Hello,

We build control cabinets for ventilation plant, and our service crews lose hours unwiring modules. We need the fixed half of a six-pole pluggable screw terminal block for a DIN rail. The cabinet's wires stay clamped in it, and our plug lifts off all six circuits at once. We would take 100,000 blocks a year and aim at 3.50 US dollars for the made pieces of one block.

The plug exists. Its sockets sit 5.08 mm apart and take 1 mm square pins about 8 mm long. Its body is 30.48 mm long and reaches 2 mm in front of the pin row and 3 mm behind. Each pole has a round nose in front, 0.8 mm proud, and a latch 1 mm wide behind, which reaches outward 1 mm below the rim. Two M2.5 lock screws stand in line with the pins, 35.56 mm apart. The plug must go on one way only. It takes up to 50 N to push or pull, always with the circuits dead.

The rail is IEC 60715 TH35-7.5, 35 ±0.3 mm wide, and sometimes runs upright. The block must stay where it is put, snap on by hand and come off with a screwdriver. A 50 N tug shared by the six wires must not pull it off. It may take 46 mm along the rail, 50 mm across it and 40 mm in height.

Wires of 24 to 12 AWG (IEC 60999-1) come from a duct beside the rail. Fitters use a 0.6 x 3.5 mm blade at 0.4 N·m, lean on it with up to 80 N, and retighten with the plug in place. A 2.5 mm² wire must hold 50 N.

Each pole carries 15 A at 320 V with at most 45 K rise, and neighbours stand 2,000 V for a minute. The cabinet is shut, at -40 to 60 °C. Plastics must be UL 94 V-0.

Our maker has press, moulding, die-casting and machine shops, and suppliers for extrusions, springs, fasteners, rubber, plating and heat treatment.

Regards

# The design

**What the wires, the plug and the rail ask**

Three parties pull on this block. Fitters press down with 80 N and turn with 0.4 N·m. The plug pushes and pulls with 50 N, about 8 N a pin. The wires tug sideways with 50 N. All of it ends on a rail whose width may vary by 0.6 mm. Plastic creeps, so the force that holds a wire must not pass through it.

**Clamps in front of the plug**

Wires come from the side and screws must be reachable with the plug on. Clamps beside the pins along the rail would need twelve places of 5.08 mm, or 61 mm, against 46 allowed. Clamps under the plug would hide their screws. They would also stack an 8.4 mm deep plug socket on an 18 mm clamp row and a 16.9 mm foot, which makes 43.3 mm against 40.

So the screws stand in a front row and the pins 9.4 mm behind them. The plug goes into a shroud 30.9 mm long at its mouth. The shroud's rim stands 0.6 mm above the pin tips, so it guides the plug before the contacts meet. Its front wall has a scallop for each nose. A reversed plug reaches 3 mm forward, and the lands between the scallops, 2.2 mm from the pin row, stop it.

**Catching both a fine strand and a 12 AWG wire**

A screw that presses straight on the wire is the cheapest clamp. In a wire way 2.65 mm wide, a 1.9 mm tip leaves almost 0.4 mm on each side, and the fine strands of a 24 AWG wire slip past it. A rising cage closes on the wire with a flat floor instead.

The cage's eye is 2.6 mm wide round a fixed brass tongue of 2.4 mm. It opens to 3.0 mm and shuts to 0.1 mm. The M2.5 screw stands on the tongue and draws the cage up 0.45 mm a turn, while a pocket keeps the cage from turning. The force runs through screw, tongue, wire and cage only. An apron below the cage floor shuts the entry as the cage rises, so no wire can go underneath.

With friction of 0.2 to 0.12, 0.4 N·m gives about 900 to 1,300 N. Even when spread across the 0.7 mm floor, 1,300 N gives 1,300 x 2.6 / 8 over 4.4 x 0.7² / 6, about 1,200 MPa. Soft strip would fold, so the cage must be case-hardened; the model names only zinc-plated DC01 so far. A cage sawn from extruded bar would be stiffer, but six a block would need sawing, drilling and tapping from solid. The price aim decides for folded strip.

**One brass strip from wire to plug**

A single strip, 1 mm thick and 2.4 mm wide, forms the tongue, drops behind the clamp, runs back and rises as the 1 mm square pin. There is no joint inside to heat up. Its resistance is (17 / 2.4 + 9 / 1) x 6.2e-5 Ω·mm, about 1.0 mΩ, so 15 A loses 0.22 W a pole.

The tongue also takes the fitter's push. It rests on a barbed tang in front and on a post behind, 5.5 mm apart. Under 80 N the section weakened by the gripping grooves bears about 89 N·mm over 0.31 mm³, or 290 MPa, so the strip cannot be soft.

**A housing filled from below**

The screws must not fall out. A lip of 3.65 mm in each well passes the 3.5 mm blade but not the 3.95 mm head, so the metal parts must enter from below. A base then shuts the housing with twelve barbs. It carries the posts under the tongues, ribs under the bars and a stop for each open cage. Partitions between the poles run 1 mm down into grooves in the base, which lengthens the surface path through that joint.

**Gripping a rail of uncertain width**

Each foot has a fixed hook in front and a sprung leg behind. A plain slot wide enough for a 35.3 mm rail would leave the block loose on a 34.7 mm one. The leg's slot therefore has a 45° wedge, which the rail's edge begins to push at 34.6 mm. The leg stays sprung by 0.1 mm on the narrowest rail, 0.4 mm at 35 mm and 0.7 mm on the widest. A screwdriver under the bead at its end levers it off.

**Feet that slide in**

Moulding the feet onto the base would put rail slots, which draw along the rail, into a tool that draws upright. Separate feet share one tool. Screws to hold them would add parts and work, so each foot carries a key that slides into a T-channel from the rear. A spring arm snaps out in front of the channel and a solid stop bears behind it.

**A lid for bare pins**

Power may return while the plug is off. The pins end only 0.6 mm below the shroud's rim, which doesn't keep a fingertip away. So a cover 1.2 mm thick lies on the rim, over all six pins. Cheeks that spring against the shroud's ends would leave it free to slide to front or rear. Two sockets under it therefore reach 3.4 mm down and grip the end pins on all four sides. They narrow with their draft, until they are 0.05 mm too tight at the pins' tips. Behind, the cover juts out 1 mm, where a fingernail lifts it. Screws into the two inserts would hold it faster, but would add parts and work.

**Processes at this volume**

Housing, base, feet and cover are injection moulded in flame-retardant PA6, V0, with 0.5° draft. Side cores form the wire entries, windows, tunnels and key loops. The base's tunnels taper with their draft, and the keys thicken to match.

Cages and current bars come from progressive dies, at 600,000 of each a year. That asks for bends of even radius and for outlines that unfold flat. Screws are cold headed, and their threads are rolled. The two M2.5 inserts are turned brass, because the lock screws would wear a thread in nylon. No piece is a catalogue part; the plug and rail are the customer's.

**Order of assembly**

1. Mould the housing round its two inserts.
2. Hook each cage over the tang of its bar and slide it onto the tongue.
3. Run in the screw.
4. Press the six sets into the housing from below until the barbs bite.
5. Snap in the base.
6. Slide in both feet from the rear until they click.
7. Run every clamp shut and open, then test continuity and insulation.
8. Press the cover onto the two end pins.

**Check against the brief**

- **Space:** met, at 41.5 mm of 46 along the rail, 42.5 mm of 50 across and 34.9 mm of 40 in height.
- **Plug fit:** met, except that the notches in the rear wall are open at the top. They give the latches room but no hold, so the lock screws must keep the plug on. The buyer has yet to be asked whether that is enough; if not, the notches must become windows closed at the top. Pins at 5.08 mm stand 7.8 mm out of the shroud floor, the threads are 35.56 mm apart, and the plug goes on one way.
- **Plug force, 50 N:** to be tested. Ribs of the base bear the push. The pull runs through the shroud floor, the base's barbs and the feet.
- **Rail fit:** met at 35 to 35.3 mm; missed at 34.7 mm, where the leg is sprung by only 0.1 mm and moulding tolerance can use that up. Before release the leg's wedge must therefore begin to push on a narrower rail, by an amount still to be worked out from that tolerance and from creep, since a loose block can slide down an upright rail. This bends the leg further on a 35.3 mm rail, where its stress and the force to snap it on must still be worked out. A larger wedge also takes from the 0.8 mm of flat hook that holds the block against a pull. The model doesn't have this change yet: its wedge still begins to push at 34.6 mm.
- **Snapping on and off, and staying put on an upright rail:** to be tested. Creep will lower the leg's grip, though the block weighs only about 23 g. Where cables pull along the rail, end stops are still needed.
- **50 N tug on the wires:** to be tested. Shared evenly it is 25 N a foot. The same tug on one end wire puts 50 x 20.3 / 15.2 = 67 N on the nearer foot, which the key's arm is not sized for. Its strength as a strut must be worked out for that load, and the arm thickened if it falls short.
- **24 to 12 AWG:** to be tested. The way is sized for gauge A3 and does not take the round gauge B3. If the standard's test calls for B3 too, the 2.65 mm way and the cage's 2.6 mm eye must be widened.
- **Retightening with the plug on:** met. The screw heads end 4.6 mm in front of the plug's noses.
- **0.4 N·m and 80 N:** to be tested. The cage floor works near its limit, and a greased thread would leave a small permanent set, so the screws go in dry.
- **2.5 mm² wire at 50 N:** to be tested. The estimate is 2 x 0.2 x 900 = 360 N.
- **15 A with 45 K rise:** to be tested. The bars lose 6 x 0.22 = 1.3 W; what rise this gives, together with the contacts at clamps and plug, is not worked out yet.
- **2,000 V:** to be tested. The pins are 4.08 mm apart, but two neighbouring screws backed right out bring their heads to little more than 2 mm over the well rims.
- **-40 to 60 °C:** to be tested, above all the snaps in the cold.
- **V-0:** to be tested. The grade of nylon must hold it in walls as thin as the 0.53 mm between each insert and the shroud.
- **3.50 dollars:** not costed, which must be done before release. Folded cages, one foot tool for both feet and snapped joints serve it. The cover counts in it too, with about 0.5 g of nylon and a tool of its own.

Without plug or cover a fingertip can touch the pins, so the block belongs in a shut cabinet. Service crews open that cabinet, so they must press the cover on, with the circuits dead, before power returns without the plug. Its grip is to be tested, since moulding tolerance can use up 0.05 mm, or double it and leave the cover too tight for a fingernail. The sockets therefore need slit walls or crush ribs that take up this spread, which are not drawn yet. While the plug is on, the cover is loose and can be lost, so it must still be given a tether or a place to park.

design.py (build123d, millimetres) builds the pieces and their assembly, and ends with product, the parts list, where each made piece names the folder of its shop programs. Its other words: bodies: what moves as one, the first standing still; joins: how the copies of a body hold; joints: a tree, each at 0 in the pose drawn; after: joints that move first; holds_by: the pair that keeps a setting, or hand, or load; stops: copies that meet at the end of a range; couples: gears, screws, belts and cables; order: each copy with the way it comes from, and how far; show: about six seconds of the product at work; stands: false if it is held, hung or bolted down; mounted: what a wall, door or bench holds; comes_out: pulls right out; limbs: a latch, tab or flap that bends as part of its piece; carries: the load of its use; yearly: how many are made in a year; spec: the ratings, loads, sizes and flows of such a product; tools: tool points with their payload.

FILE: design.py
"""Six-pole pluggable terminal block, pitch 5.08, on two feet for a 35 mm DIN rail."""
from build123d import *


# x runs along the rail and y = 0 is the face with the wire entries.
# The block's heights count from the housing's lower rim, the foot's from the floor.
POLES, PITCH = 6, 5.08
POLE_X = [(n - (POLES - 1) / 2) * PITCH for n in range(POLES)]
DRAFT, EDGE_R, CORNER_R, SOFT_R = 0.5, 0.35, 0.25, 0.15
DECK = 16.9  # housing's rim above the floor

# Housing
LENGTH, DEPTH, HEIGHT = 41.5, 20.3, 18
ROW_LENGTH, ROW_FRONT, ROW_BACK = 31.8, 3.8, 9.8
LEDGE_Y, LEDGE_Z = 1.1, 12.7
FLANGE_Y, FLANGE_Z = 12, 14.9
SCREW_Y, PIN_Y = 6.6, 16
WELL_D, WELL_DEPTH = 3.9, 0.4
LIP_D, LIP_Z = 3.65, 17.5  # the lip passes a 0.6 x 3.5 blade (ISO 2380-1), but not the screw's head
MOUTH_W, MOUTH_Z, MOUTH_TOP, MOUTH_DEPTH = 3.8, 4.6, 11.7, 0.6
THROAT_Y, WIRE_W, WIRE_WAY, WIRE_Z = 2.3, 2.65, 2.8, 5.5  # passes the gauge A3 of IEC 60999-1
WINDOW_W, WINDOW_H, WINDOW_Z = 2.5, 0.9, 1
# Plug face: 5.08 header with 1 x 1 pins for a plug 30.48 long, and two M2.5 threads 35.56 apart
SHROUD_LENGTH, SHROUD_BACK, SCALLOP_Y, SCALLOP_DEPTH, SCALLOP_LAND = 30.9, 19.3, 13.8, 0.9, 0.7
NOTCH_TOP, NOTCH_ROOT, NOTCH_DEPTH = 2.4, 1.3, 1.4
INSERT_X = (POLES + 1) * PITCH / 2
FLOOR_Z, FLOOR_T, FUNNEL = 6.5, 1.3, 0.3  # shroud floor, and the lead-in of its pin holes
SKIRT, RELIEF_W, RELIEF_Z = 0.7, 1, 3.8  # skirt that springs over the base's barbs
PARTITION, FIN_Z = 0.75, 1  # 0.8 and more between the cages; it runs on down into a groove of the base
POCKET_FRONT, POCKET_L, POCKET_Z = 2.8, 4.8, 14.4  # cage pockets
SLOT_W, SLOT_PLAY, SLOT_TOP, HEAD_BORE = 3, 0.2, 13.8, 4.1  # room for bar and screw head
CORE_W, CORE_L, CORE_X, CORE_Z = 3.2, 6, 18.1, 8.6  # flange coring

# Insert, ISO 261 M2.5, moulded in
THREAD, THREAD_PITCH = 2.5, 0.45
INSERT_D, INSERT_SINK, KNURLS, KNURL_DEPTH = 3.6, 0.2, 24, 0.08
INSERT_L, RING_D, RING_Z, RING_W, PILOT_L = 5, 3.2, 2, 1, 0.8  # ring groove against pull-out, and pilot end

# Current bar
BAR_T, PIN_W, PIN_TOP, TIP_W, TIP_L = 1, 1, 14.3, 0.4, 0.7
BAR_W, BAR_R, LINK_Y, BAR_Z = 2.4, 1, 11.3, 2.6
RIBBING_Y, RIBBING_L, RIBBING_W, RIBBING_DEPTH = (6.2, 8), 1, 0.3, 0.2  # grooves under the tongue that grip the wire
SPUR, SPUR_L, SPUR_GRIP = 0.25, 0.5, 0.2  # barbs, and how deep they bite into the housing
ROOT_W, ROOT_L, TANG_W, TANG_L = 1.3, 0.7, 1.9, 1.6  # barbed root of the pin, and barbed tang at the tongue's end
TONGUE_Z, SHOULDER_Z = WIRE_Z + WIRE_WAY, FLOOR_Z - FLOOR_T
TANG_Y, TANG_Z = POCKET_FRONT + SLOT_PLAY, TONGUE_Z + BAR_T + BAR_R

# Cage: takes 24 to 12 AWG; it shuts on the tongue's edges, so that no strand escapes or is cut through
CAGE_T, CAGE_R, CAGE_L, EYE_W, EYE_H, LAP_GAP, TRAVEL = 0.7, 0.35, 4.4, 2.6, 4.25, 0.25, 2.7
CAGE_W, CAGE_ROOF, CAGE_Z = EYE_W + 2 * CAGE_T, 2 * CAGE_T + LAP_GAP, WIRE_Z - CAGE_T
DROP = 0.2  # wide open, the floor lies this far under the entry's sill
CAGE_H, LAP_END = CAGE_T + EYE_H + CAGE_ROOF, EYE_W / 2 - 0.02

# Clamp screw, ISO 261 M2.5, for a 0.6 x 3.5 blade.
# Backed out past open, it rises 1 and runs free on its dog point; its head would meet the lip only at 1.2.
SHANK_L, RUN_OUT, DOG_D, DOG_L, HEAD_D, HEAD_H, HEAD_R = 5.7, 0.7, 1.9, 0.7, 3.95, 1.3, 0.2
DRIVE_W, DRIVE_DEPTH = 0.7, 0.8
SCREW_Z = TONGUE_Z + BAR_T

# Base
PLAY, SNUG, PLATE_T, RIB_W, GATE_Y = 0.1, 0.05, 2, 1.4, 15
BARB, BARB_W, END_BARB, END_BARB_W, BARB_LAND = 0.45, 2.1, 0.3, 1.6, 0.1
BARB_Z = WINDOW_Z + SNUG
FOOT_X = 1.5 * PITCH
FEET_X = (-FOOT_X, FOOT_X)
CHANNEL_W, CHANNEL_H, CHANNEL_Y = 11.2, 4.1, 0.4
TUNNEL_LEFT, TUNNEL_RIGHT, TUNNEL_H, CHANNEL_END = -4.15, 4.75, 2.9, 18  # T-slot at its wide rear end

# Foot. Rail face: IEC 60715 TH35-7.5, 35 over lips 1 thick
FOOT_W, FOOT_LENGTH, FOOT_TOP, BEAM_Z = 11.2, 42.5, 12.3, 9
RECESS, RAIL_FRONT, RAIL_Z, RAIL_SLOT, HOOK, CATCH = 35.15, -7.45, 6.4, 1.15, 1.1, 1.5
WEDGE = 0.7  # the rail's edge rides on this slope in the leg's slot, which keeps the leg sprung by 0.4
RAIL_BACK, HOOK_Z = RAIL_FRONT + RECESS, RAIL_Z - RAIL_SLOT
NOSE_Y, NOSE_Z, NOSE_R = -11.1, 3.7, 1.8
NOSE_HOLES = [(-5.2, 9, 3), (-9.2, 7.6, 1.8)]  # y, z, diameter
BOSS_Y, BOSS_R = -2.5, 2.2
LEG_T, HINGE_Y, HINGE_Z, BEAD_H, BEAD_R, RAMP = 1.5, 22.9, 10.1, 4.8, 1.8, 0.9
HINGE_TOP = 11.8  # the beam thins here to share the leg's bending
STRUT_T, STRUT_FRONT, STRUT_BACK = 1.3, -1.05, 15.5
TOE_Y, TOE_Z, TOE_TIP, TOE_TOP = 16.5, 4.5, 6.3, 7.8
SOLE_FRONT, SOLE_BACK, SOLE_Z, SOLE_TOP, GROOVE_Z, GROOVE_H = -1.7, 1.1, 0.2, 1.3, 1.5, 1.3
ARCH_Z, ARCH_T, ARCH_FOOT, ARCH_CROWN, WINDOW_CROWN = 5.2, 1.2, 2, (7.5, 4.4), (7, 5.6)
KEY_W, KEY_T, KEY_Z, WEB_W, WEB_Y = 7.6, 2.5, 14.2, 2, -6.8
TIP_HALF, KEY_TIP, ARM_T, ARM_KNEE, SHOULDER_RAKE = 2.3, -11, 1.7, -2.5, 0.25
LOOP_Y, LOOP_LEFT, LOOP_RIGHT, FINGER_X = -9, -0.7, 1.1, 3.3
FINGER_END, STOP_T = 1.6, 1.5  # the arm's end inside the tunnel, and the stop behind the channel

# Cover: lies on the shroud's rim while the plug is off, and juts out behind for a fingernail
COVER_LENGTH, COVER_FRONT, COVER_BACK, COVER_T = 30.5, 12, 21.3, 1.2
SOCKET_W, SOCKET_L, SOCKET_ROOF = 3, 3.4, 0.4  # sockets that grip the two end pins

# Motion, in degrees: a screw from open to shut, the key's arm squeezed, the rail catch levered out
TURNS, SQUEEZE, SPREAD = 360 * TRAVEL / THREAD_PITCH, 9, 17
NUMBERS, FEET = range(1, POLES + 1), (1, 2)
GREEN = "#55a568 plastic"
NYLON = "PA6 V0"


def poles(y=0, z=0):
    return Locations(*[(x, y, z) for x in POLE_X])


def flanges(z=FLANGE_Z):
    return Locations((-INSERT_X, PIN_Y, z), (INSERT_X, PIN_Y, z))


def m2_5(male, start, end):
    return [{"male": male, "d": THREAD, "pitch": THREAD_PITCH, "from": [0, 0, start], "to": [0, 0, end]}]


def round_corners(sketch, points):
    """Rounds each corner (u, v, radius) of a sketch; those without a radius get CORNER_R."""
    corners = [(*point, CORNER_R)[:3] for point in points]
    for radius in sorted({corner[2] for corner in corners}):
        fillet([sketch.vertices().sort_by_distance((u, v))[0] for u, v, r in corners if r == radius], radius)


def partition_feet(play=0):
    """The lower ends of the partitions, or with play the grooves that take them."""
    with BuildPart() as feet:
        with BuildSketch(Plane.XY.offset(PLATE_T)):
            with Locations(*[(x + PITCH / 2, DEPTH / 2) for x in POLE_X[:-1]]):
                Rectangle(PARTITION + 2 * play, DEPTH - 2 * (SKIRT + RELIEF_W - play))
        extrude(amount=FIN_Z - play - PLATE_T, taper=DRAFT)
    return feet.part


def housing_pockets():
    """The rooms in the housing that are open from below."""
    inside, bar_back, seat = ROW_LENGTH - 2 * SKIRT, PIN_Y + BAR_T / 2 + 2 * SLOT_PLAY, ROOT_W + 2 * (SPUR - SPUR_GRIP)
    with BuildPart() as pockets:
        # Recess for the base and its gate mark, and reliefs that let the skirt spring
        for width, start, end, top in ((inside, SKIRT, DEPTH - SKIRT, PLATE_T), (inside + 1, GATE_Y - 1.5, GATE_Y + 1.5, PLATE_T),
                                       (inside, SKIRT, SKIRT + RELIEF_W, RELIEF_Z),
                                       (inside, DEPTH - SKIRT - RELIEF_W, DEPTH - SKIRT, SHOULDER_Z)):
            with BuildSketch():
                with Locations((0, (start + end) / 2)):
                    Rectangle(width, end - start)
            extrude(amount=top, taper=DRAFT)
        add(partition_feet(), mode=Mode.SUBTRACT)
        # Each pole: cage pocket, way of the apron, seat of the tang, rooms for link and bar
        for width, start, end, low, top in (
                (PITCH - PARTITION, SCREW_Y - POCKET_L / 2, SCREW_Y + POCKET_L / 2, PLATE_T, POCKET_Z),
                (SLOT_W, POCKET_FRONT, SCREW_Y, PLATE_T, TANG_Z),
                (TANG_W + 2 * (SPUR - SPUR_GRIP), TANG_Y - PLAY, SCREW_Y, TANG_Z, SLOT_TOP),
                (SLOT_W, SCREW_Y, LINK_Y + BAR_T / 2 + SLOT_PLAY, PLATE_T, SLOT_TOP),
                (SLOT_W, SCREW_Y, bar_back, PLATE_T, SHOULDER_Z)):
            with BuildSketch(Plane.XY.offset(low)):
                with poles((start + end) / 2):
                    Rectangle(width, end - start)
            extrude(amount=top - low, taper=DRAFT)
        # Bore for the screw's head, and hole for the pin with its lead-in
        with BuildSketch(Plane.XY.offset(POCKET_Z)):
            with poles(SCREW_Y):
                Circle(HEAD_BORE / 2)
        extrude(amount=LIP_Z - POCKET_Z, taper=DRAFT)
        with poles(PIN_Y, SHOULDER_Z + FLOOR_T / 2):
            Box(seat, BAR_T, FLOOR_T)
        with BuildSketch(Plane.XY.offset(SHOULDER_Z)):
            with poles(PIN_Y):
                Rectangle(seat + 2 * FUNNEL, BAR_T + 2 * FUNNEL)
        extrude(amount=FUNNEL, taper=45)
        # Hollows under the flanges, and room for the tips of the plug's screws
        with BuildSketch():
            with Locations((-CORE_X, PIN_Y), (CORE_X, PIN_Y)):
                Rectangle(CORE_W, CORE_L)
        extrude(amount=CORE_Z, taper=DRAFT)
        with flanges(CORE_Z):
            Cylinder(THREAD / 2 + PLAY, FLANGE_Z - INSERT_L - CORE_Z, align=(Align.CENTER, Align.CENTER, Align.MIN))
    return pockets.part


def wire_entries():
    """Six funnels, each from its mouth to the open cage."""
    with BuildPart() as entry:
        for y, width, low, high in ((0, MOUTH_W, MOUTH_Z, MOUTH_TOP),
                                    (MOUTH_DEPTH, MOUTH_W - 0.1, MOUTH_Z + 0.05, MOUTH_TOP - 0.05),
                                    (THROAT_Y, WIRE_W + 0.1, WIRE_Z - 0.05, TONGUE_Z + 0.05),
                                    (TANG_Y, WIRE_W, WIRE_Z, TONGUE_Z)):
            with BuildSketch(Plane.XZ.offset(-y)):
                with Locations((0, (low + high) / 2)):
                    Rectangle(width, high - low)
        loft(ruled=True)
    with BuildPart() as entries:
        with poles():
            add(entry.part)
    return entries.part


def latch_windows(y):
    with BuildPart() as windows:
        with poles(y, WINDOW_Z + WINDOW_H / 2):
            Box(WINDOW_W, 3 * SKIRT, WINDOW_H)
    return windows.part


def make_housing():
    with BuildPart() as housing:
        # Clamp row and flanged shroud
        for width, start in ((ROW_LENGTH, 0), (LENGTH, FLANGE_Y)):
            with BuildSketch():
                with Locations((0, (start + DEPTH) / 2)):
                    Rectangle(width, DEPTH - start)
            extrude(amount=HEIGHT, taper=DRAFT)
        # Ledge, sloping shoulder and the step down to the shroud
        with BuildSketch(Plane.YZ):
            Polygon((0, 0), (DEPTH, 0), (DEPTH, FLANGE_Z), (ROW_BACK, FLANGE_Z), (ROW_BACK - 0.05, HEIGHT),
                    (ROW_FRONT, HEIGHT), (LEDGE_Y, LEDGE_Z), (0, LEDGE_Z), align=None)
        extrude(amount=LENGTH, both=True, mode=Mode.INTERSECT)
        outer = [e for e in housing.edges() if e.center().Z > 0.1 and not e.is_interior]
        fillet(outer, EDGE_R)
        # Shroud, with a scallop for each nose of the plug
        with BuildSketch(Plane.XY.offset(FLANGE_Z)):
            with Locations((0, (SCALLOP_Y + SHROUD_BACK) / 2)):
                Rectangle(SHROUD_LENGTH, SHROUD_BACK - SCALLOP_Y)
        extrude(amount=FLOOR_Z - FLANGE_Z, taper=DRAFT, mode=Mode.SUBTRACT)
        radius = (PITCH - SCALLOP_LAND) ** 2 / (8 * SCALLOP_DEPTH) + SCALLOP_DEPTH / 2
        with BuildPart(mode=Mode.SUBTRACT):
            for x in POLE_X:
                with BuildSketch(Plane.XY.offset(FLANGE_Z)):
                    with Locations((x, SCALLOP_Y - SCALLOP_DEPTH + radius)):
                        Circle(radius)
                extrude(amount=FLOOR_Z - FLANGE_Z, taper=DRAFT)
            split(bisect_by=Plane.XZ.offset(-SCALLOP_Y - 0.2))
        # Notches for the plug's latches, with rounded roots and crests
        with BuildSketch(Plane.XZ.offset(-DEPTH)) as notches:
            with poles(FLANGE_Z - NOTCH_DEPTH / 2):
                Polygon((-NOTCH_ROOT / 2, 0), (NOTCH_ROOT / 2, 0), (NOTCH_TOP / 2, NOTCH_DEPTH), (-NOTCH_TOP / 2, NOTCH_DEPTH),
                        align=Align.CENTER)
            fillet(notches.vertices().group_by(Axis.Y)[0], EDGE_R)
        extrude(amount=DEPTH - PIN_Y, mode=Mode.SUBTRACT)
        fillet(housing.edges(Select.LAST).filter_by(Axis.Y).group_by(Axis.Z)[-1], SOFT_R)
        # Screw wells; the lip keeps the screw captive
        with poles(SCREW_Y, HEIGHT):
            Cone(LIP_D / 2, WELL_D / 2, WELL_DEPTH, align=(Align.CENTER, Align.CENTER, Align.MAX), mode=Mode.SUBTRACT)
            Hole(LIP_D / 2, HEIGHT - LIP_Z)
        fillet(housing.edges().filter_by(GeomType.CIRCLE).group_by(Axis.Z)[-1], SOFT_R)
        # The nylon flows round the inserts, into their knurls and ring grooves
        with flanges():
            add(make_insert(), mode=Mode.SUBTRACT)
            Hole(THREAD / 2 + INSERT_SINK, INSERT_L)
        for room in (housing_pockets(), wire_entries(), latch_windows(0), latch_windows(DEPTH)):  # rear windows
            add(room, mode=Mode.SUBTRACT)
    return housing.part


def key_tunnels():
    with BuildPart() as tunnels:
        with BuildSketch(Plane.XZ.offset(-CHANNEL_END)):
            with Locations(*[(x + TUNNEL_LEFT, 0) for x in FEET_X]):
                Rectangle(TUNNEL_RIGHT - TUNNEL_LEFT, TUNNEL_H, align=(Align.MIN, Align.MAX))
        extrude(amount=CHANNEL_END - CHANNEL_Y, taper=DRAFT)
    return tunnels.part


def make_base():
    """Snaps into the housing from below, shuts the metal parts in, and carries the feet."""
    front, back = SKIRT + PLAY, DEPTH - SKIRT - PLAY
    with BuildPart() as base:
        # T-channels for the feet
        with BuildSketch():
            with Locations((FOOT_X, (CHANNEL_Y + CHANNEL_END) / 2)):
                Rectangle(CHANNEL_W, CHANNEL_END - CHANNEL_Y)
        extrude(amount=-CHANNEL_H)
        draft(base.faces().filter_by(Axis.Z, reverse=True), Plane.XY, -DRAFT)
        fillet(base.edges().filter_by_position(Axis.Z, 1 - CHANNEL_H, -1), EDGE_R)
        mirror(about=Plane.YZ)
        with Locations((0, front)):
            Box(LENGTH, front, 2 * PLAY, align=(Align.CENTER, Align.MAX, Align.MAX), mode=Mode.SUBTRACT)  # room for the skirt
        # Plate that shuts the housing; its grooves make the way from pole to pole over 5 long
        with BuildSketch():
            with Locations((0, DEPTH / 2)):
                Rectangle(ROW_LENGTH - 2 * front, back - front)
        extrude(amount=PLATE_T)
        add(partition_feet(PLAY), mode=Mode.SUBTRACT)
        # Barbs for the housing's windows, smaller at the ends, where the skirt is stiff
        with BuildPart() as barbs:
            for x in POLE_X:
                barb, width = (END_BARB, END_BARB_W) if abs(x) == POLE_X[-1] else (BARB, BARB_W)
                with BuildSketch(Plane.YZ.offset(x)):
                    Polygon((front, BARB_Z), (front, PLATE_T), (front - barb, BARB_Z + BARB_LAND), (front - barb, BARB_Z),
                            align=None)
                extrude(amount=width / 2, both=True)
            mirror(about=Plane.XZ.offset(-DEPTH / 2))  # rear barbs
        # Each pole: a post carries the tongue under the screwdriver's push and stops the wire,
        # one rib stops the open cage, and another backs link and pin
        post_front, post_back = SCREW_Y + POCKET_L / 2, LINK_Y - BAR_T / 2 - SNUG
        for width, start, end, top in ((BAR_W, post_front, post_back, TONGUE_Z), (RIB_W, LINK_Y, PIN_Y, BAR_Z - SNUG),
                                       (RIB_W, SCREW_Y - CAGE_L / 2, (post_front + post_back) / 2, CAGE_Z - DROP)):
            with BuildSketch(Plane.XY.offset(PLATE_T)):
                with poles((start + end) / 2):
                    Rectangle(width, end - start)
            extrude(amount=top - PLATE_T, taper=DRAFT)
        fillet(base.edges().group_by(Axis.Z)[-1].group_by(Axis.Y)[-1], BAR_R)
        # Tunnel for each key, and the slot that guides its web
        add(key_tunnels(), mode=Mode.SUBTRACT)
        with BuildSketch(Plane.XY.offset(-CHANNEL_H)):
            with Locations(*[(x, 0) for x in FEET_X]):
                Rectangle(WEB_W + 2 * SNUG, DEPTH, align=(Align.CENTER, Align.MIN))
        extrude(amount=CHANNEL_H - TUNNEL_H / 2, mode=Mode.SUBTRACT)
    return base.part


def make_foot():
    """Rail foot with its slide key moulded on."""
    heel, leg, catch, hook = NOSE_Y + FOOT_LENGTH, RAIL_BACK + LEG_T, RAIL_BACK - CATCH, RAIL_FRONT + HOOK
    near, far = STRUT_FRONT + STRUT_T, STRUT_BACK - STRUT_T
    outline = [
        # Rear strut of the arch, with its toe
        (far, ARCH_Z, 0.5), (far + 0.7, TOE_Z, 0.4), (TOE_Y - 0.6, TOE_Z, 0.5), (TOE_Y, TOE_TIP, 1),
        (TOE_Y - 0.2, TOE_TOP - 0.6, 0.5), (STRUT_BACK, TOE_TOP), (STRUT_BACK, BEAM_Z),
        # Spring leg: sprung hook, its ramp, and the bead for a screwdriver
        (HINGE_Y - 0.4, BEAM_Z, 0.4), (HINGE_Y, HINGE_Z, 0.5), (RAIL_BACK + 0.1, HINGE_Z, 0.8), (RAIL_BACK, BEAM_Z - 0.2, 1),
        (catch + 0.1, RAIL_Z + 0.5), (catch + 0.1, RAIL_Z), (RAIL_BACK, RAIL_Z, SOFT_R), (RAIL_BACK, HOOK_Z + WEDGE),
        (RAIL_BACK - WEDGE, HOOK_Z), (catch, HOOK_Z, SOFT_R),
        (catch + RAMP, 0, 1.6), (heel, 0, BEAD_R), (heel, BEAD_H - 0.9, 1), (leg, BEAD_H, 0.4), (leg, HINGE_TOP, 0.8),
        (HINGE_Y, HINGE_TOP, 2), (HINGE_Y - 2, FOOT_TOP, 2),
        # Nose with the fixed hook
        (NOSE_Y, FOOT_TOP, NOSE_R), (NOSE_Y + 0.3, NOSE_Z, NOSE_R), (hook, NOSE_Z, 0.8), (hook, HOOK_Z),
        (RAIL_FRONT, HOOK_Z, SOFT_R), (RAIL_FRONT, RAIL_Z, SOFT_R), (BOSS_Y, RAIL_Z, BOSS_R), (BOSS_Y, BEAM_Z),
        # Front strut with its groove; its sole clears the rail's trough by 0.3
        (STRUT_FRONT, BEAM_Z), (SOLE_FRONT - 0.1, GROOVE_Z + GROOVE_H), (STRUT_FRONT, GROOVE_Z + GROOVE_H),
        (STRUT_FRONT, GROOVE_Z), (SOLE_FRONT, GROOVE_Z), (SOLE_FRONT, SOLE_Z, 0.4), (SOLE_BACK, SOLE_Z, 0.4),
        (SOLE_BACK, SOLE_TOP)]
    window = [(far, ARCH_Z + ARCH_T, 0.6), (far, BEAM_Z), (near, BEAM_Z), (near, ARCH_FOOT, 0.6)]
    with BuildPart() as foot:
        with BuildSketch(Plane.YZ) as side:
            for points, crown, mode in ((outline, ARCH_CROWN, Mode.ADD), (window, WINDOW_CROWN, Mode.SUBTRACT)):
                with BuildLine():
                    Polyline([point[:2] for point in points])
                    ThreePointArc(points[-1][:2], crown, points[0][:2])
                make_face(mode=mode)
            round_corners(side, outline + window)
            for y, z, d in NOSE_HOLES:
                with Locations((y, z)):
                    Circle(d / 2, mode=Mode.SUBTRACT)
        extrude(amount=FOOT_W / 2)
        draft(foot.faces().filter_by(Axis.X, reverse=True), Plane.YZ, DRAFT)
        fillet(foot.faces().sort_by(Axis.X)[-1].edges(), SOFT_R)
        mirror(about=Plane.YZ)
        # Web under the key, and the stop that takes the push on the wires
        half, web, arm = KEY_W / 2, WEB_W / 2, FOOT_W / 2
        with BuildSketch(Plane.XY.offset(FOOT_TOP - 0.1)):
            with Locations((0, WEB_Y)):
                Rectangle(WEB_W, CHANNEL_END - WEB_Y, align=(Align.CENTER, Align.MIN))
            with Locations((0, CHANNEL_END)):
                Rectangle(KEY_W, STOP_T, align=(Align.CENTER, Align.MIN))
        extrude(amount=KEY_Z - FOOT_TOP + 0.1)
        # Slide key: it goes through the channel tip first, and the loop's arm springs out in front of it.
        # A pull on the wires loads the arm as a strut and swings it outward, until its finger meets the tunnel's wall.
        right, shoulder, neck, end = TUNNEL_RIGHT - 0.2, CHANNEL_Y - PLAY, FINGER_END + 1.2, CHANNEL_END + STOP_T
        key = [(-half, WEB_Y, 1), (-TIP_HALF, KEY_TIP, 0.5), (TIP_HALF, KEY_TIP, 0.5), (arm, ARM_KNEE, 1),
               (arm, shoulder - SHOULDER_RAKE, 0.7), (right, shoulder, 0.1), (right, FINGER_END), (FINGER_X, FINGER_END, 0.5),
               (FINGER_X, -0.5), (arm - ARM_T, -0.9), (arm - ARM_T, ARM_KNEE, 1), (LOOP_RIGHT, LOOP_Y, 0.8),
               (LOOP_LEFT, LOOP_Y, 0.8), (LOOP_LEFT, WEB_Y - 0.1, 0.5), (web + 0.1, WEB_Y - 0.1, 0.4), (web + 0.1, neck),
               (right, neck, 1), (right, end), (-half, end)]
        with BuildSketch(Plane.XY.offset(KEY_Z)) as plan:
            Polygon([point[:2] for point in key], align=None)
            round_corners(plan, key)
        extrude(amount=KEY_T)
        fillet(foot.faces().sort_by(Axis.Z)[-1].edges(), SOFT_R)
        # The key thickens with the tunnel's draft, so that it sits snug at both ends
        with BuildSketch(Plane.YZ):
            Polygon((neck, KEY_Z), (CHANNEL_END, DECK - TUNNEL_H + SNUG), (CHANNEL_END, DECK - SNUG), (neck, KEY_Z + KEY_T), align=None)
        extrude(amount=half - EDGE_R, both=True)
    return foot.part


def make_cage():
    # A strip folded into a box; its ends lap as the roof, and both are tapped
    mid, wall, bend = CAGE_T / 2, (CAGE_W - CAGE_T) / 2, CAGE_R + CAGE_T / 2
    inner, outer, neck = CAGE_T + EYE_H + mid, CAGE_H - mid, TANG_Y - SCREW_Y + CAGE_R + CAGE_T
    with BuildPart() as cage:
        with BuildSketch(Plane.XZ):
            with BuildLine():
                FilletPolyline((LAP_END, inner), (-wall, inner), (-wall, mid), (wall, mid), (wall, outer), (-CAGE_W / 2, outer),
                               radius=bend)
            trace(line_width=CAGE_T)
        extrude(amount=CAGE_L / 2, both=True)
        # The floor runs on through a neck into an apron, which shuts the way under the risen cage
        with Locations((0, neck, 0)):
            Box(EYE_W - 2 * CAGE_R, -neck, CAGE_T, align=(Align.CENTER, Align.MIN, Align.MIN))
        with BuildSketch(Plane.YZ):
            with BuildLine():
                CenterArc((neck, mid - bend), bend, 90, 90)
                Line((neck - bend, mid - bend), (neck - bend, CAGE_T - TRAVEL))
            trace(line_width=CAGE_T)
        extrude(amount=EYE_W / 2, both=True)
        with Locations((0, 0, CAGE_H)):
            Hole(THREAD / 2, CAGE_ROOF + CAGE_R)
    return cage.part


def barb(x, z):
    """Flank of a barb that stands out from x, from its square back at z to the end of its slope."""
    return [(x, z), (x + SPUR, z), (x + SPUR, z + SPUR_L / 3), (x, z + SPUR_L)]


def bar_flanks():
    """Half outlines (x, z) of the barbed tang and of the pin, each from its shoulder up."""
    root, tang, top = ROOT_W / 2, TANG_W / 2, TANG_Z + TANG_L
    return ([(BAR_W / 2, TANG_Z), (tang, TANG_Z), *barb(tang, TANG_Z + 0.4), *barb(tang, top - SPUR_L)],
            [(BAR_W / 2, SHOULDER_Z), (root, SHOULDER_Z), *barb(root, SHOULDER_Z + ROOT_L)[:-1], (PIN_W / 2, FLOOR_Z),
             (PIN_W / 2, PIN_TOP - TIP_L), (TIP_W / 2, PIN_TOP)])


def make_current_bar():
    # Tang, tongue, link and pin in one strip
    tang, tongue, run = TANG_Y + BAR_T / 2, TONGUE_Z + BAR_T / 2, BAR_Z + BAR_T / 2
    with BuildPart() as bar:
        with BuildSketch(Plane.YZ):
            with BuildLine():
                FilletPolyline((tang, TANG_Z + TANG_L), (tang, tongue), (LINK_Y, tongue), (LINK_Y, run), (PIN_Y, run),
                               (PIN_Y, PIN_TOP), radius=BAR_R + BAR_T / 2)
            trace(line_width=BAR_T)
        extrude(amount=BAR_W / 2, both=True)
        with Locations(*[(0, y, TONGUE_Z) for y in RIBBING_Y]):
            Box(RIBBING_L, RIBBING_W, 2 * RIBBING_DEPTH, mode=Mode.SUBTRACT)
        # Shoulders and barbs; the die points the pin on two sides only
        for y, flank in zip((tang, PIN_Y), bar_flanks()):
            with BuildSketch(Plane.XZ.offset(-y)):
                Polygon(*flank, (BAR_W, flank[-1][1]), (BAR_W, flank[0][1]), align=None)
                mirror(about=Plane.YZ)
            extrude(amount=BAR_T, both=True, mode=Mode.SUBTRACT)
    return bar.part


def make_clamp_screw():
    # Slotted terminal screw with the flat end of its dog point at z = 0
    top = SHANK_L + HEAD_H
    with BuildPart() as screw:
        with BuildSketch(Plane.XZ) as half:
            Polygon((0, 0), (DOG_D / 2, 0), (DOG_D / 2, DOG_L), (THREAD / 2, DOG_L + (THREAD - DOG_D) / 2), (THREAD / 2, SHANK_L),
                    (HEAD_D / 2, SHANK_L), (HEAD_D / 2, top), (0, top), align=None)
            round_corners(half, [(HEAD_D / 2, SHANK_L, HEAD_R), (HEAD_D / 2, top, HEAD_R)])
        revolve(axis=Axis.Z)
        with Locations((0, 0, top)):
            Box(HEAD_D, DRIVE_W, 2 * DRIVE_DEPTH, mode=Mode.SUBTRACT)
    return screw.part


def make_insert():
    """Knurled bush, its top face at z = 0."""
    with BuildPart() as insert:
        with BuildSketch(Plane.XZ):
            Polygon((THREAD / 2, -INSERT_L), (RING_D / 2, -INSERT_L), (RING_D / 2, PILOT_L - INSERT_L),
                    (INSERT_D / 2, PILOT_L - INSERT_L), (INSERT_D / 2, 0), (THREAD / 2 + INSERT_SINK, 0),
                    (THREAD / 2, -INSERT_SINK), align=None)
        revolve(axis=Axis.Z)
        with BuildSketch():
            with PolarLocations(INSERT_D / 2, KNURLS):
                RegularPolygon(KNURL_DEPTH, 4)
        extrude(amount=PILOT_L - INSERT_L, mode=Mode.SUBTRACT)
        with BuildSketch(Plane.XZ):
            with Locations((RING_D / 2, -RING_Z)):
                Rectangle(INSERT_D - RING_D, RING_W, align=(Align.MIN, Align.MAX))
        revolve(axis=Axis.Z, mode=Mode.SUBTRACT)
    return insert.part


def make_cover():
    """Lid for the pins, its underside at z = 0."""
    with BuildPart() as cover:
        with BuildSketch():
            with Locations((0, (COVER_FRONT + COVER_BACK) / 2)):
                Rectangle(COVER_LENGTH, COVER_BACK - COVER_FRONT)
        extrude(amount=COVER_T, taper=DRAFT)
        fillet([e for e in cover.edges() if e.center().Z > 0.1], EDGE_R)
        # Sockets for the end pins: post, hole that tightens with its draft, and lead-in
        for start, width, length, taper, mode in (
                (0, SOCKET_W, -SOCKET_L, DRAFT, Mode.ADD),
                (-SOCKET_L, PIN_W, SOCKET_L - SOCKET_ROOF, DRAFT, Mode.SUBTRACT),
                (-SOCKET_L, PIN_W + 2 * FUNNEL, FUNNEL, 45, Mode.SUBTRACT)):
            with BuildSketch(Plane.XY.offset(start)):
                with Locations((POLE_X[0], PIN_Y), (POLE_X[-1], PIN_Y)):
                    Rectangle(width, width)
            extrude(amount=length, taper=taper, mode=mode)
    return cover.part


if __name__ == "__main__":
    foot, cage, bar, screw, insert = make_foot(), make_cage(), make_current_bar(), make_clamp_screw(), make_insert()
    assembly = Compound(children=[
        Location((0, 0, DECK)) * make_housing(),  # Housing-1
        Location((0, 0, DECK)) * make_base(),  # Base-1
        *[Location((x, 0, 0)) * foot for x in FEET_X],  # Foot
        *[Location((x, SCREW_Y, DECK + CAGE_Z)) * cage for x in POLE_X],  # Cage
        *[Location((x, 0, DECK)) * bar for x in POLE_X],  # Current bar
        *[Location((x, SCREW_Y, DECK + SCREW_Z)) * screw for x in POLE_X],  # Clamp screw
        *[Location((x, PIN_Y, DECK + FLANGE_Z)) * insert for x in (-INSERT_X, INSERT_X)],  # Insert
        Location((0, 0, DECK + FLANGE_Z)) * make_cover(),  # Cover-1
    ])

product = {
    "name": "DIN rail pluggable terminal block, 6 poles",
    "yearly": 100000,
    "pieces": {
        "Housing": {"folder": "housing", "material": NYLON, "finish": GREEN},
        "Base": {"folder": "base", "material": NYLON, "finish": GREEN},
        "Foot": {"folder": "foot", "material": NYLON, "finish": GREEN},
        "Cage": {"folder": "cage", "material": "steel DC01", "finish": "zinc steel",
                 "threads": m2_5(False, CAGE_H, CAGE_H - CAGE_ROOF)},
        "Current bar": {"folder": "current_bar", "material": "brass C260", "finish": "tin"},
        "Clamp screw": {"folder": "clamp_screw", "material": "bolt steel 23MnB4", "finish": "zinc steel",
                        "threads": m2_5(True, DOG_L, SHANK_L - RUN_OUT)},
        "Insert": {"folder": "insert", "material": "brass C360", "finish": "nickel", "threads": m2_5(False, 0, -INSERT_L)},
        "Cover": {"folder": "cover", "material": NYLON, "finish": GREEN},
    },
    "bodies": {
        "block": ["Housing-1", "Base-1", "Cover-1", "Insert-1", "Insert-2", *[f"Current bar-{n}" for n in NUMBERS]],
        **{f"foot {n}": [f"Foot-{n}"] for n in FEET},
        **{f"screw {n}": [f"Clamp screw-{n}"] for n in NUMBERS},
        **{f"cage {n}": [f"Cage-{n}"] for n in NUMBERS},
    },
    "joins": [["Base-1", "Housing-1", "snap"], ["Housing-1", "Insert-1", "overmould"], ["Housing-1", "Insert-2", "overmould"],
              *[[f"Current bar-{n}", "Housing-1", "press"] for n in NUMBERS],
              *[["Cover-1", f"Current bar-{n}", "press"] for n in (1, POLES)]],
    "joints": [
        *[{"name": f"slide off {n}", "type": "slide", "on": "block", "moves": f"foot {n}", "at": [x, DEPTH / 2, KEY_Z + KEY_T / 2],
           "axis": [0, 1, 0], "range": [0, CHANNEL_END - KEY_TIP], "comes_out": True, "holds_by": [f"Foot-{n}", "Base-1"],
           "after": {f"key latch {n}": SQUEEZE}} for n, x in zip(FEET, FEET_X)],
        *[{"name": f"tighten {n}", "type": "hinge", "on": "block", "moves": f"screw {n}", "at": [x, SCREW_Y, DECK + LIP_Z],
           "axis": [0, 0, 1], "range": [-TURNS, 360 * DROP / THREAD_PITCH]} for n, x in zip(NUMBERS, POLE_X)],
        *[{"name": f"clamp {n}", "type": "slide", "on": "block", "moves": f"cage {n}", "at": [x, SCREW_Y, DECK + WIRE_Z],
           "axis": [0, 0, 1], "range": [-DROP, TRAVEL]} for n, x in zip(NUMBERS, POLE_X)],
    ],
    "couples": [{"follows": f"clamp {n}", "drive": f"tighten {n}", "ratio": -THREAD_PITCH / 360,
                 "between": [f"Cage-{n}", f"Clamp screw-{n}"]} for n in NUMBERS],
    "stops": [*[{"joint": f"slide off {n}", "at": 0, "between": [f"Foot-{n}", "Base-1"]} for n in FEET],
              *[{"joint": f"clamp {n}", "at": -DROP, "between": [f"Cage-{n}", "Base-1"]} for n in NUMBERS],
              *[{"joint": f"clamp {n}", "at": TRAVEL, "between": [f"Cage-{n}", f"Current bar-{n}"]} for n in NUMBERS]],
    "limbs": [
        *[{"name": f"key latch {n}", "of": f"Foot-{n}",
           "box": [[LOOP_RIGHT + 0.2, LOOP_Y + 0.2, KEY_Z - 0.1], [FOOT_W, FINGER_END + 0.3, DECK]],
           "at": [x + TIP_HALF, LOOP_Y + 0.2, KEY_Z + KEY_T / 2], "axis": [0, 0, 1], "range": [0, SQUEEZE]}
          for n, x in zip(FEET, FEET_X)],
        *[{"name": f"rail catch {n}", "of": f"Foot-{n}",
           "box": [[-FOOT_W, HINGE_Y + 1, -1], [FOOT_W, NOSE_Y + FOOT_LENGTH + 1, FOOT_TOP + 1]],
           "at": [0, HINGE_Y + 1, (HINGE_Z + HINGE_TOP) / 2], "axis": [1, 0, 0], "range": [0, SPREAD]} for n in FEET],
    ],
    "order": [
        {"put": ["Insert-1", "Insert-2"]},
        {"put": ["Housing-1"], "from": [0, 0, -1], "travel": 10},
        *[step for n, x in zip(NUMBERS, POLE_X) for step in (
            {"group": f"pole {n}", "steps": [
                {"put": [f"Cage-{n}"]},
                {"put": [f"Current bar-{n}"], "path": [[0, 0, -TRAVEL + PLAY], [0, 8, 0]]},
                {"put": [f"Clamp screw-{n}"], "from": [0, 0, 1], "travel": 5}]},
            {"put": [f"@pole {n}"], "from": [0, 0, -1], "travel": 18})],
        {"put": ["Base-1"], "from": [0, 0, -1], "travel": 10},
        {"put": ["Foot-1", "Foot-2"], "from": [0, 1, 0], "travel": 34},
        {"put": ["Cover-1"], "from": [0, 0, 1], "travel": 10},
    ],
    "show": [
        {"move": {f"tighten {n}": -TURNS for n in NUMBERS}, "seconds": 1.6},
        {"move": {f"tighten {n}": 0 for n in NUMBERS}, "seconds": 1.2},
        {"move": {f"rail catch {n}": SPREAD for n in FEET}, "seconds": 0.4},
        {"move": {f"rail catch {n}": 0 for n in FEET}, "seconds": 0.3},
        {"move": {f"key latch {n}": SQUEEZE for n in FEET}, "seconds": 0.4},
        {"move": {f"slide off {n}": 16 for n in FEET}, "seconds": 1},
        {"move": {f"slide off {n}": 0 for n in FEET}, "seconds": 1},
        {"move": {f"key latch {n}": 0 for n in FEET}, "seconds": 0.3},
    ],
    "carries": [{"on": ["Housing-1"], "newtons": 50}],  # pushing the plug home
    "stands": False,
    "mounted": ["Foot-1", "Foot-2"],  # clamped on the rail by their sprung legs
    "spec": {"size": [LENGTH, FOOT_LENGTH, DECK + HEIGHT], "volts": 320, "amps": 15, "hz": 50, "watts_lost": 1.5,
             "celsius": [-40, 105],
             "ka": 0.3,  # prospective, behind a 16 A fuse, which lets through 1,200 A2s at most; a pin bears 7,700
             # The hand turns a screwdriver, at 0.4 N m, not the screw itself
             "work": [{"drive": "tighten 1", "by": "hand", "out": "clamp 1", "travel": DROP + TRAVEL, "newtons": 1100}],
             "loads": [{"joint": "tighten 1", "newton_metres": 0.4}, {"on": "Clamp screw-1", "newtons": 80, "way": [0, 0, -1]},
                       {"on": "Current bar-1", "newtons": 8, "way": [0, 0, -1]},
                       {"on": "Housing-1", "newtons": 50, "way": [0, 1, 0], "at": [0, PIN_Y, DECK + FLANGE_Z]},
                       {"on": "Housing-1", "newtons": 50, "way": [0, 0, 1], "at": [0, PIN_Y, DECK + FLOOR_Z]},
                       {"on": "Housing-1", "newtons": 50, "way": [0, -1, 0], "at": [0, SCREW_Y, DECK + TONGUE_Z]}],
             "mates": [["Foot-1", "DIN foot"], ["Foot-2", "DIN foot"], ["Insert-1", "M2.5"], ["Insert-2", "M2.5"]],
             # With the catches of both feet levered out, the block swings 17 degrees about its fixed hooks and comes off
             "swap": {"pull": [0, 0, 1], "grip": "Housing-1", "release": "rail catch 1", "live": False, "tools": True}},
}
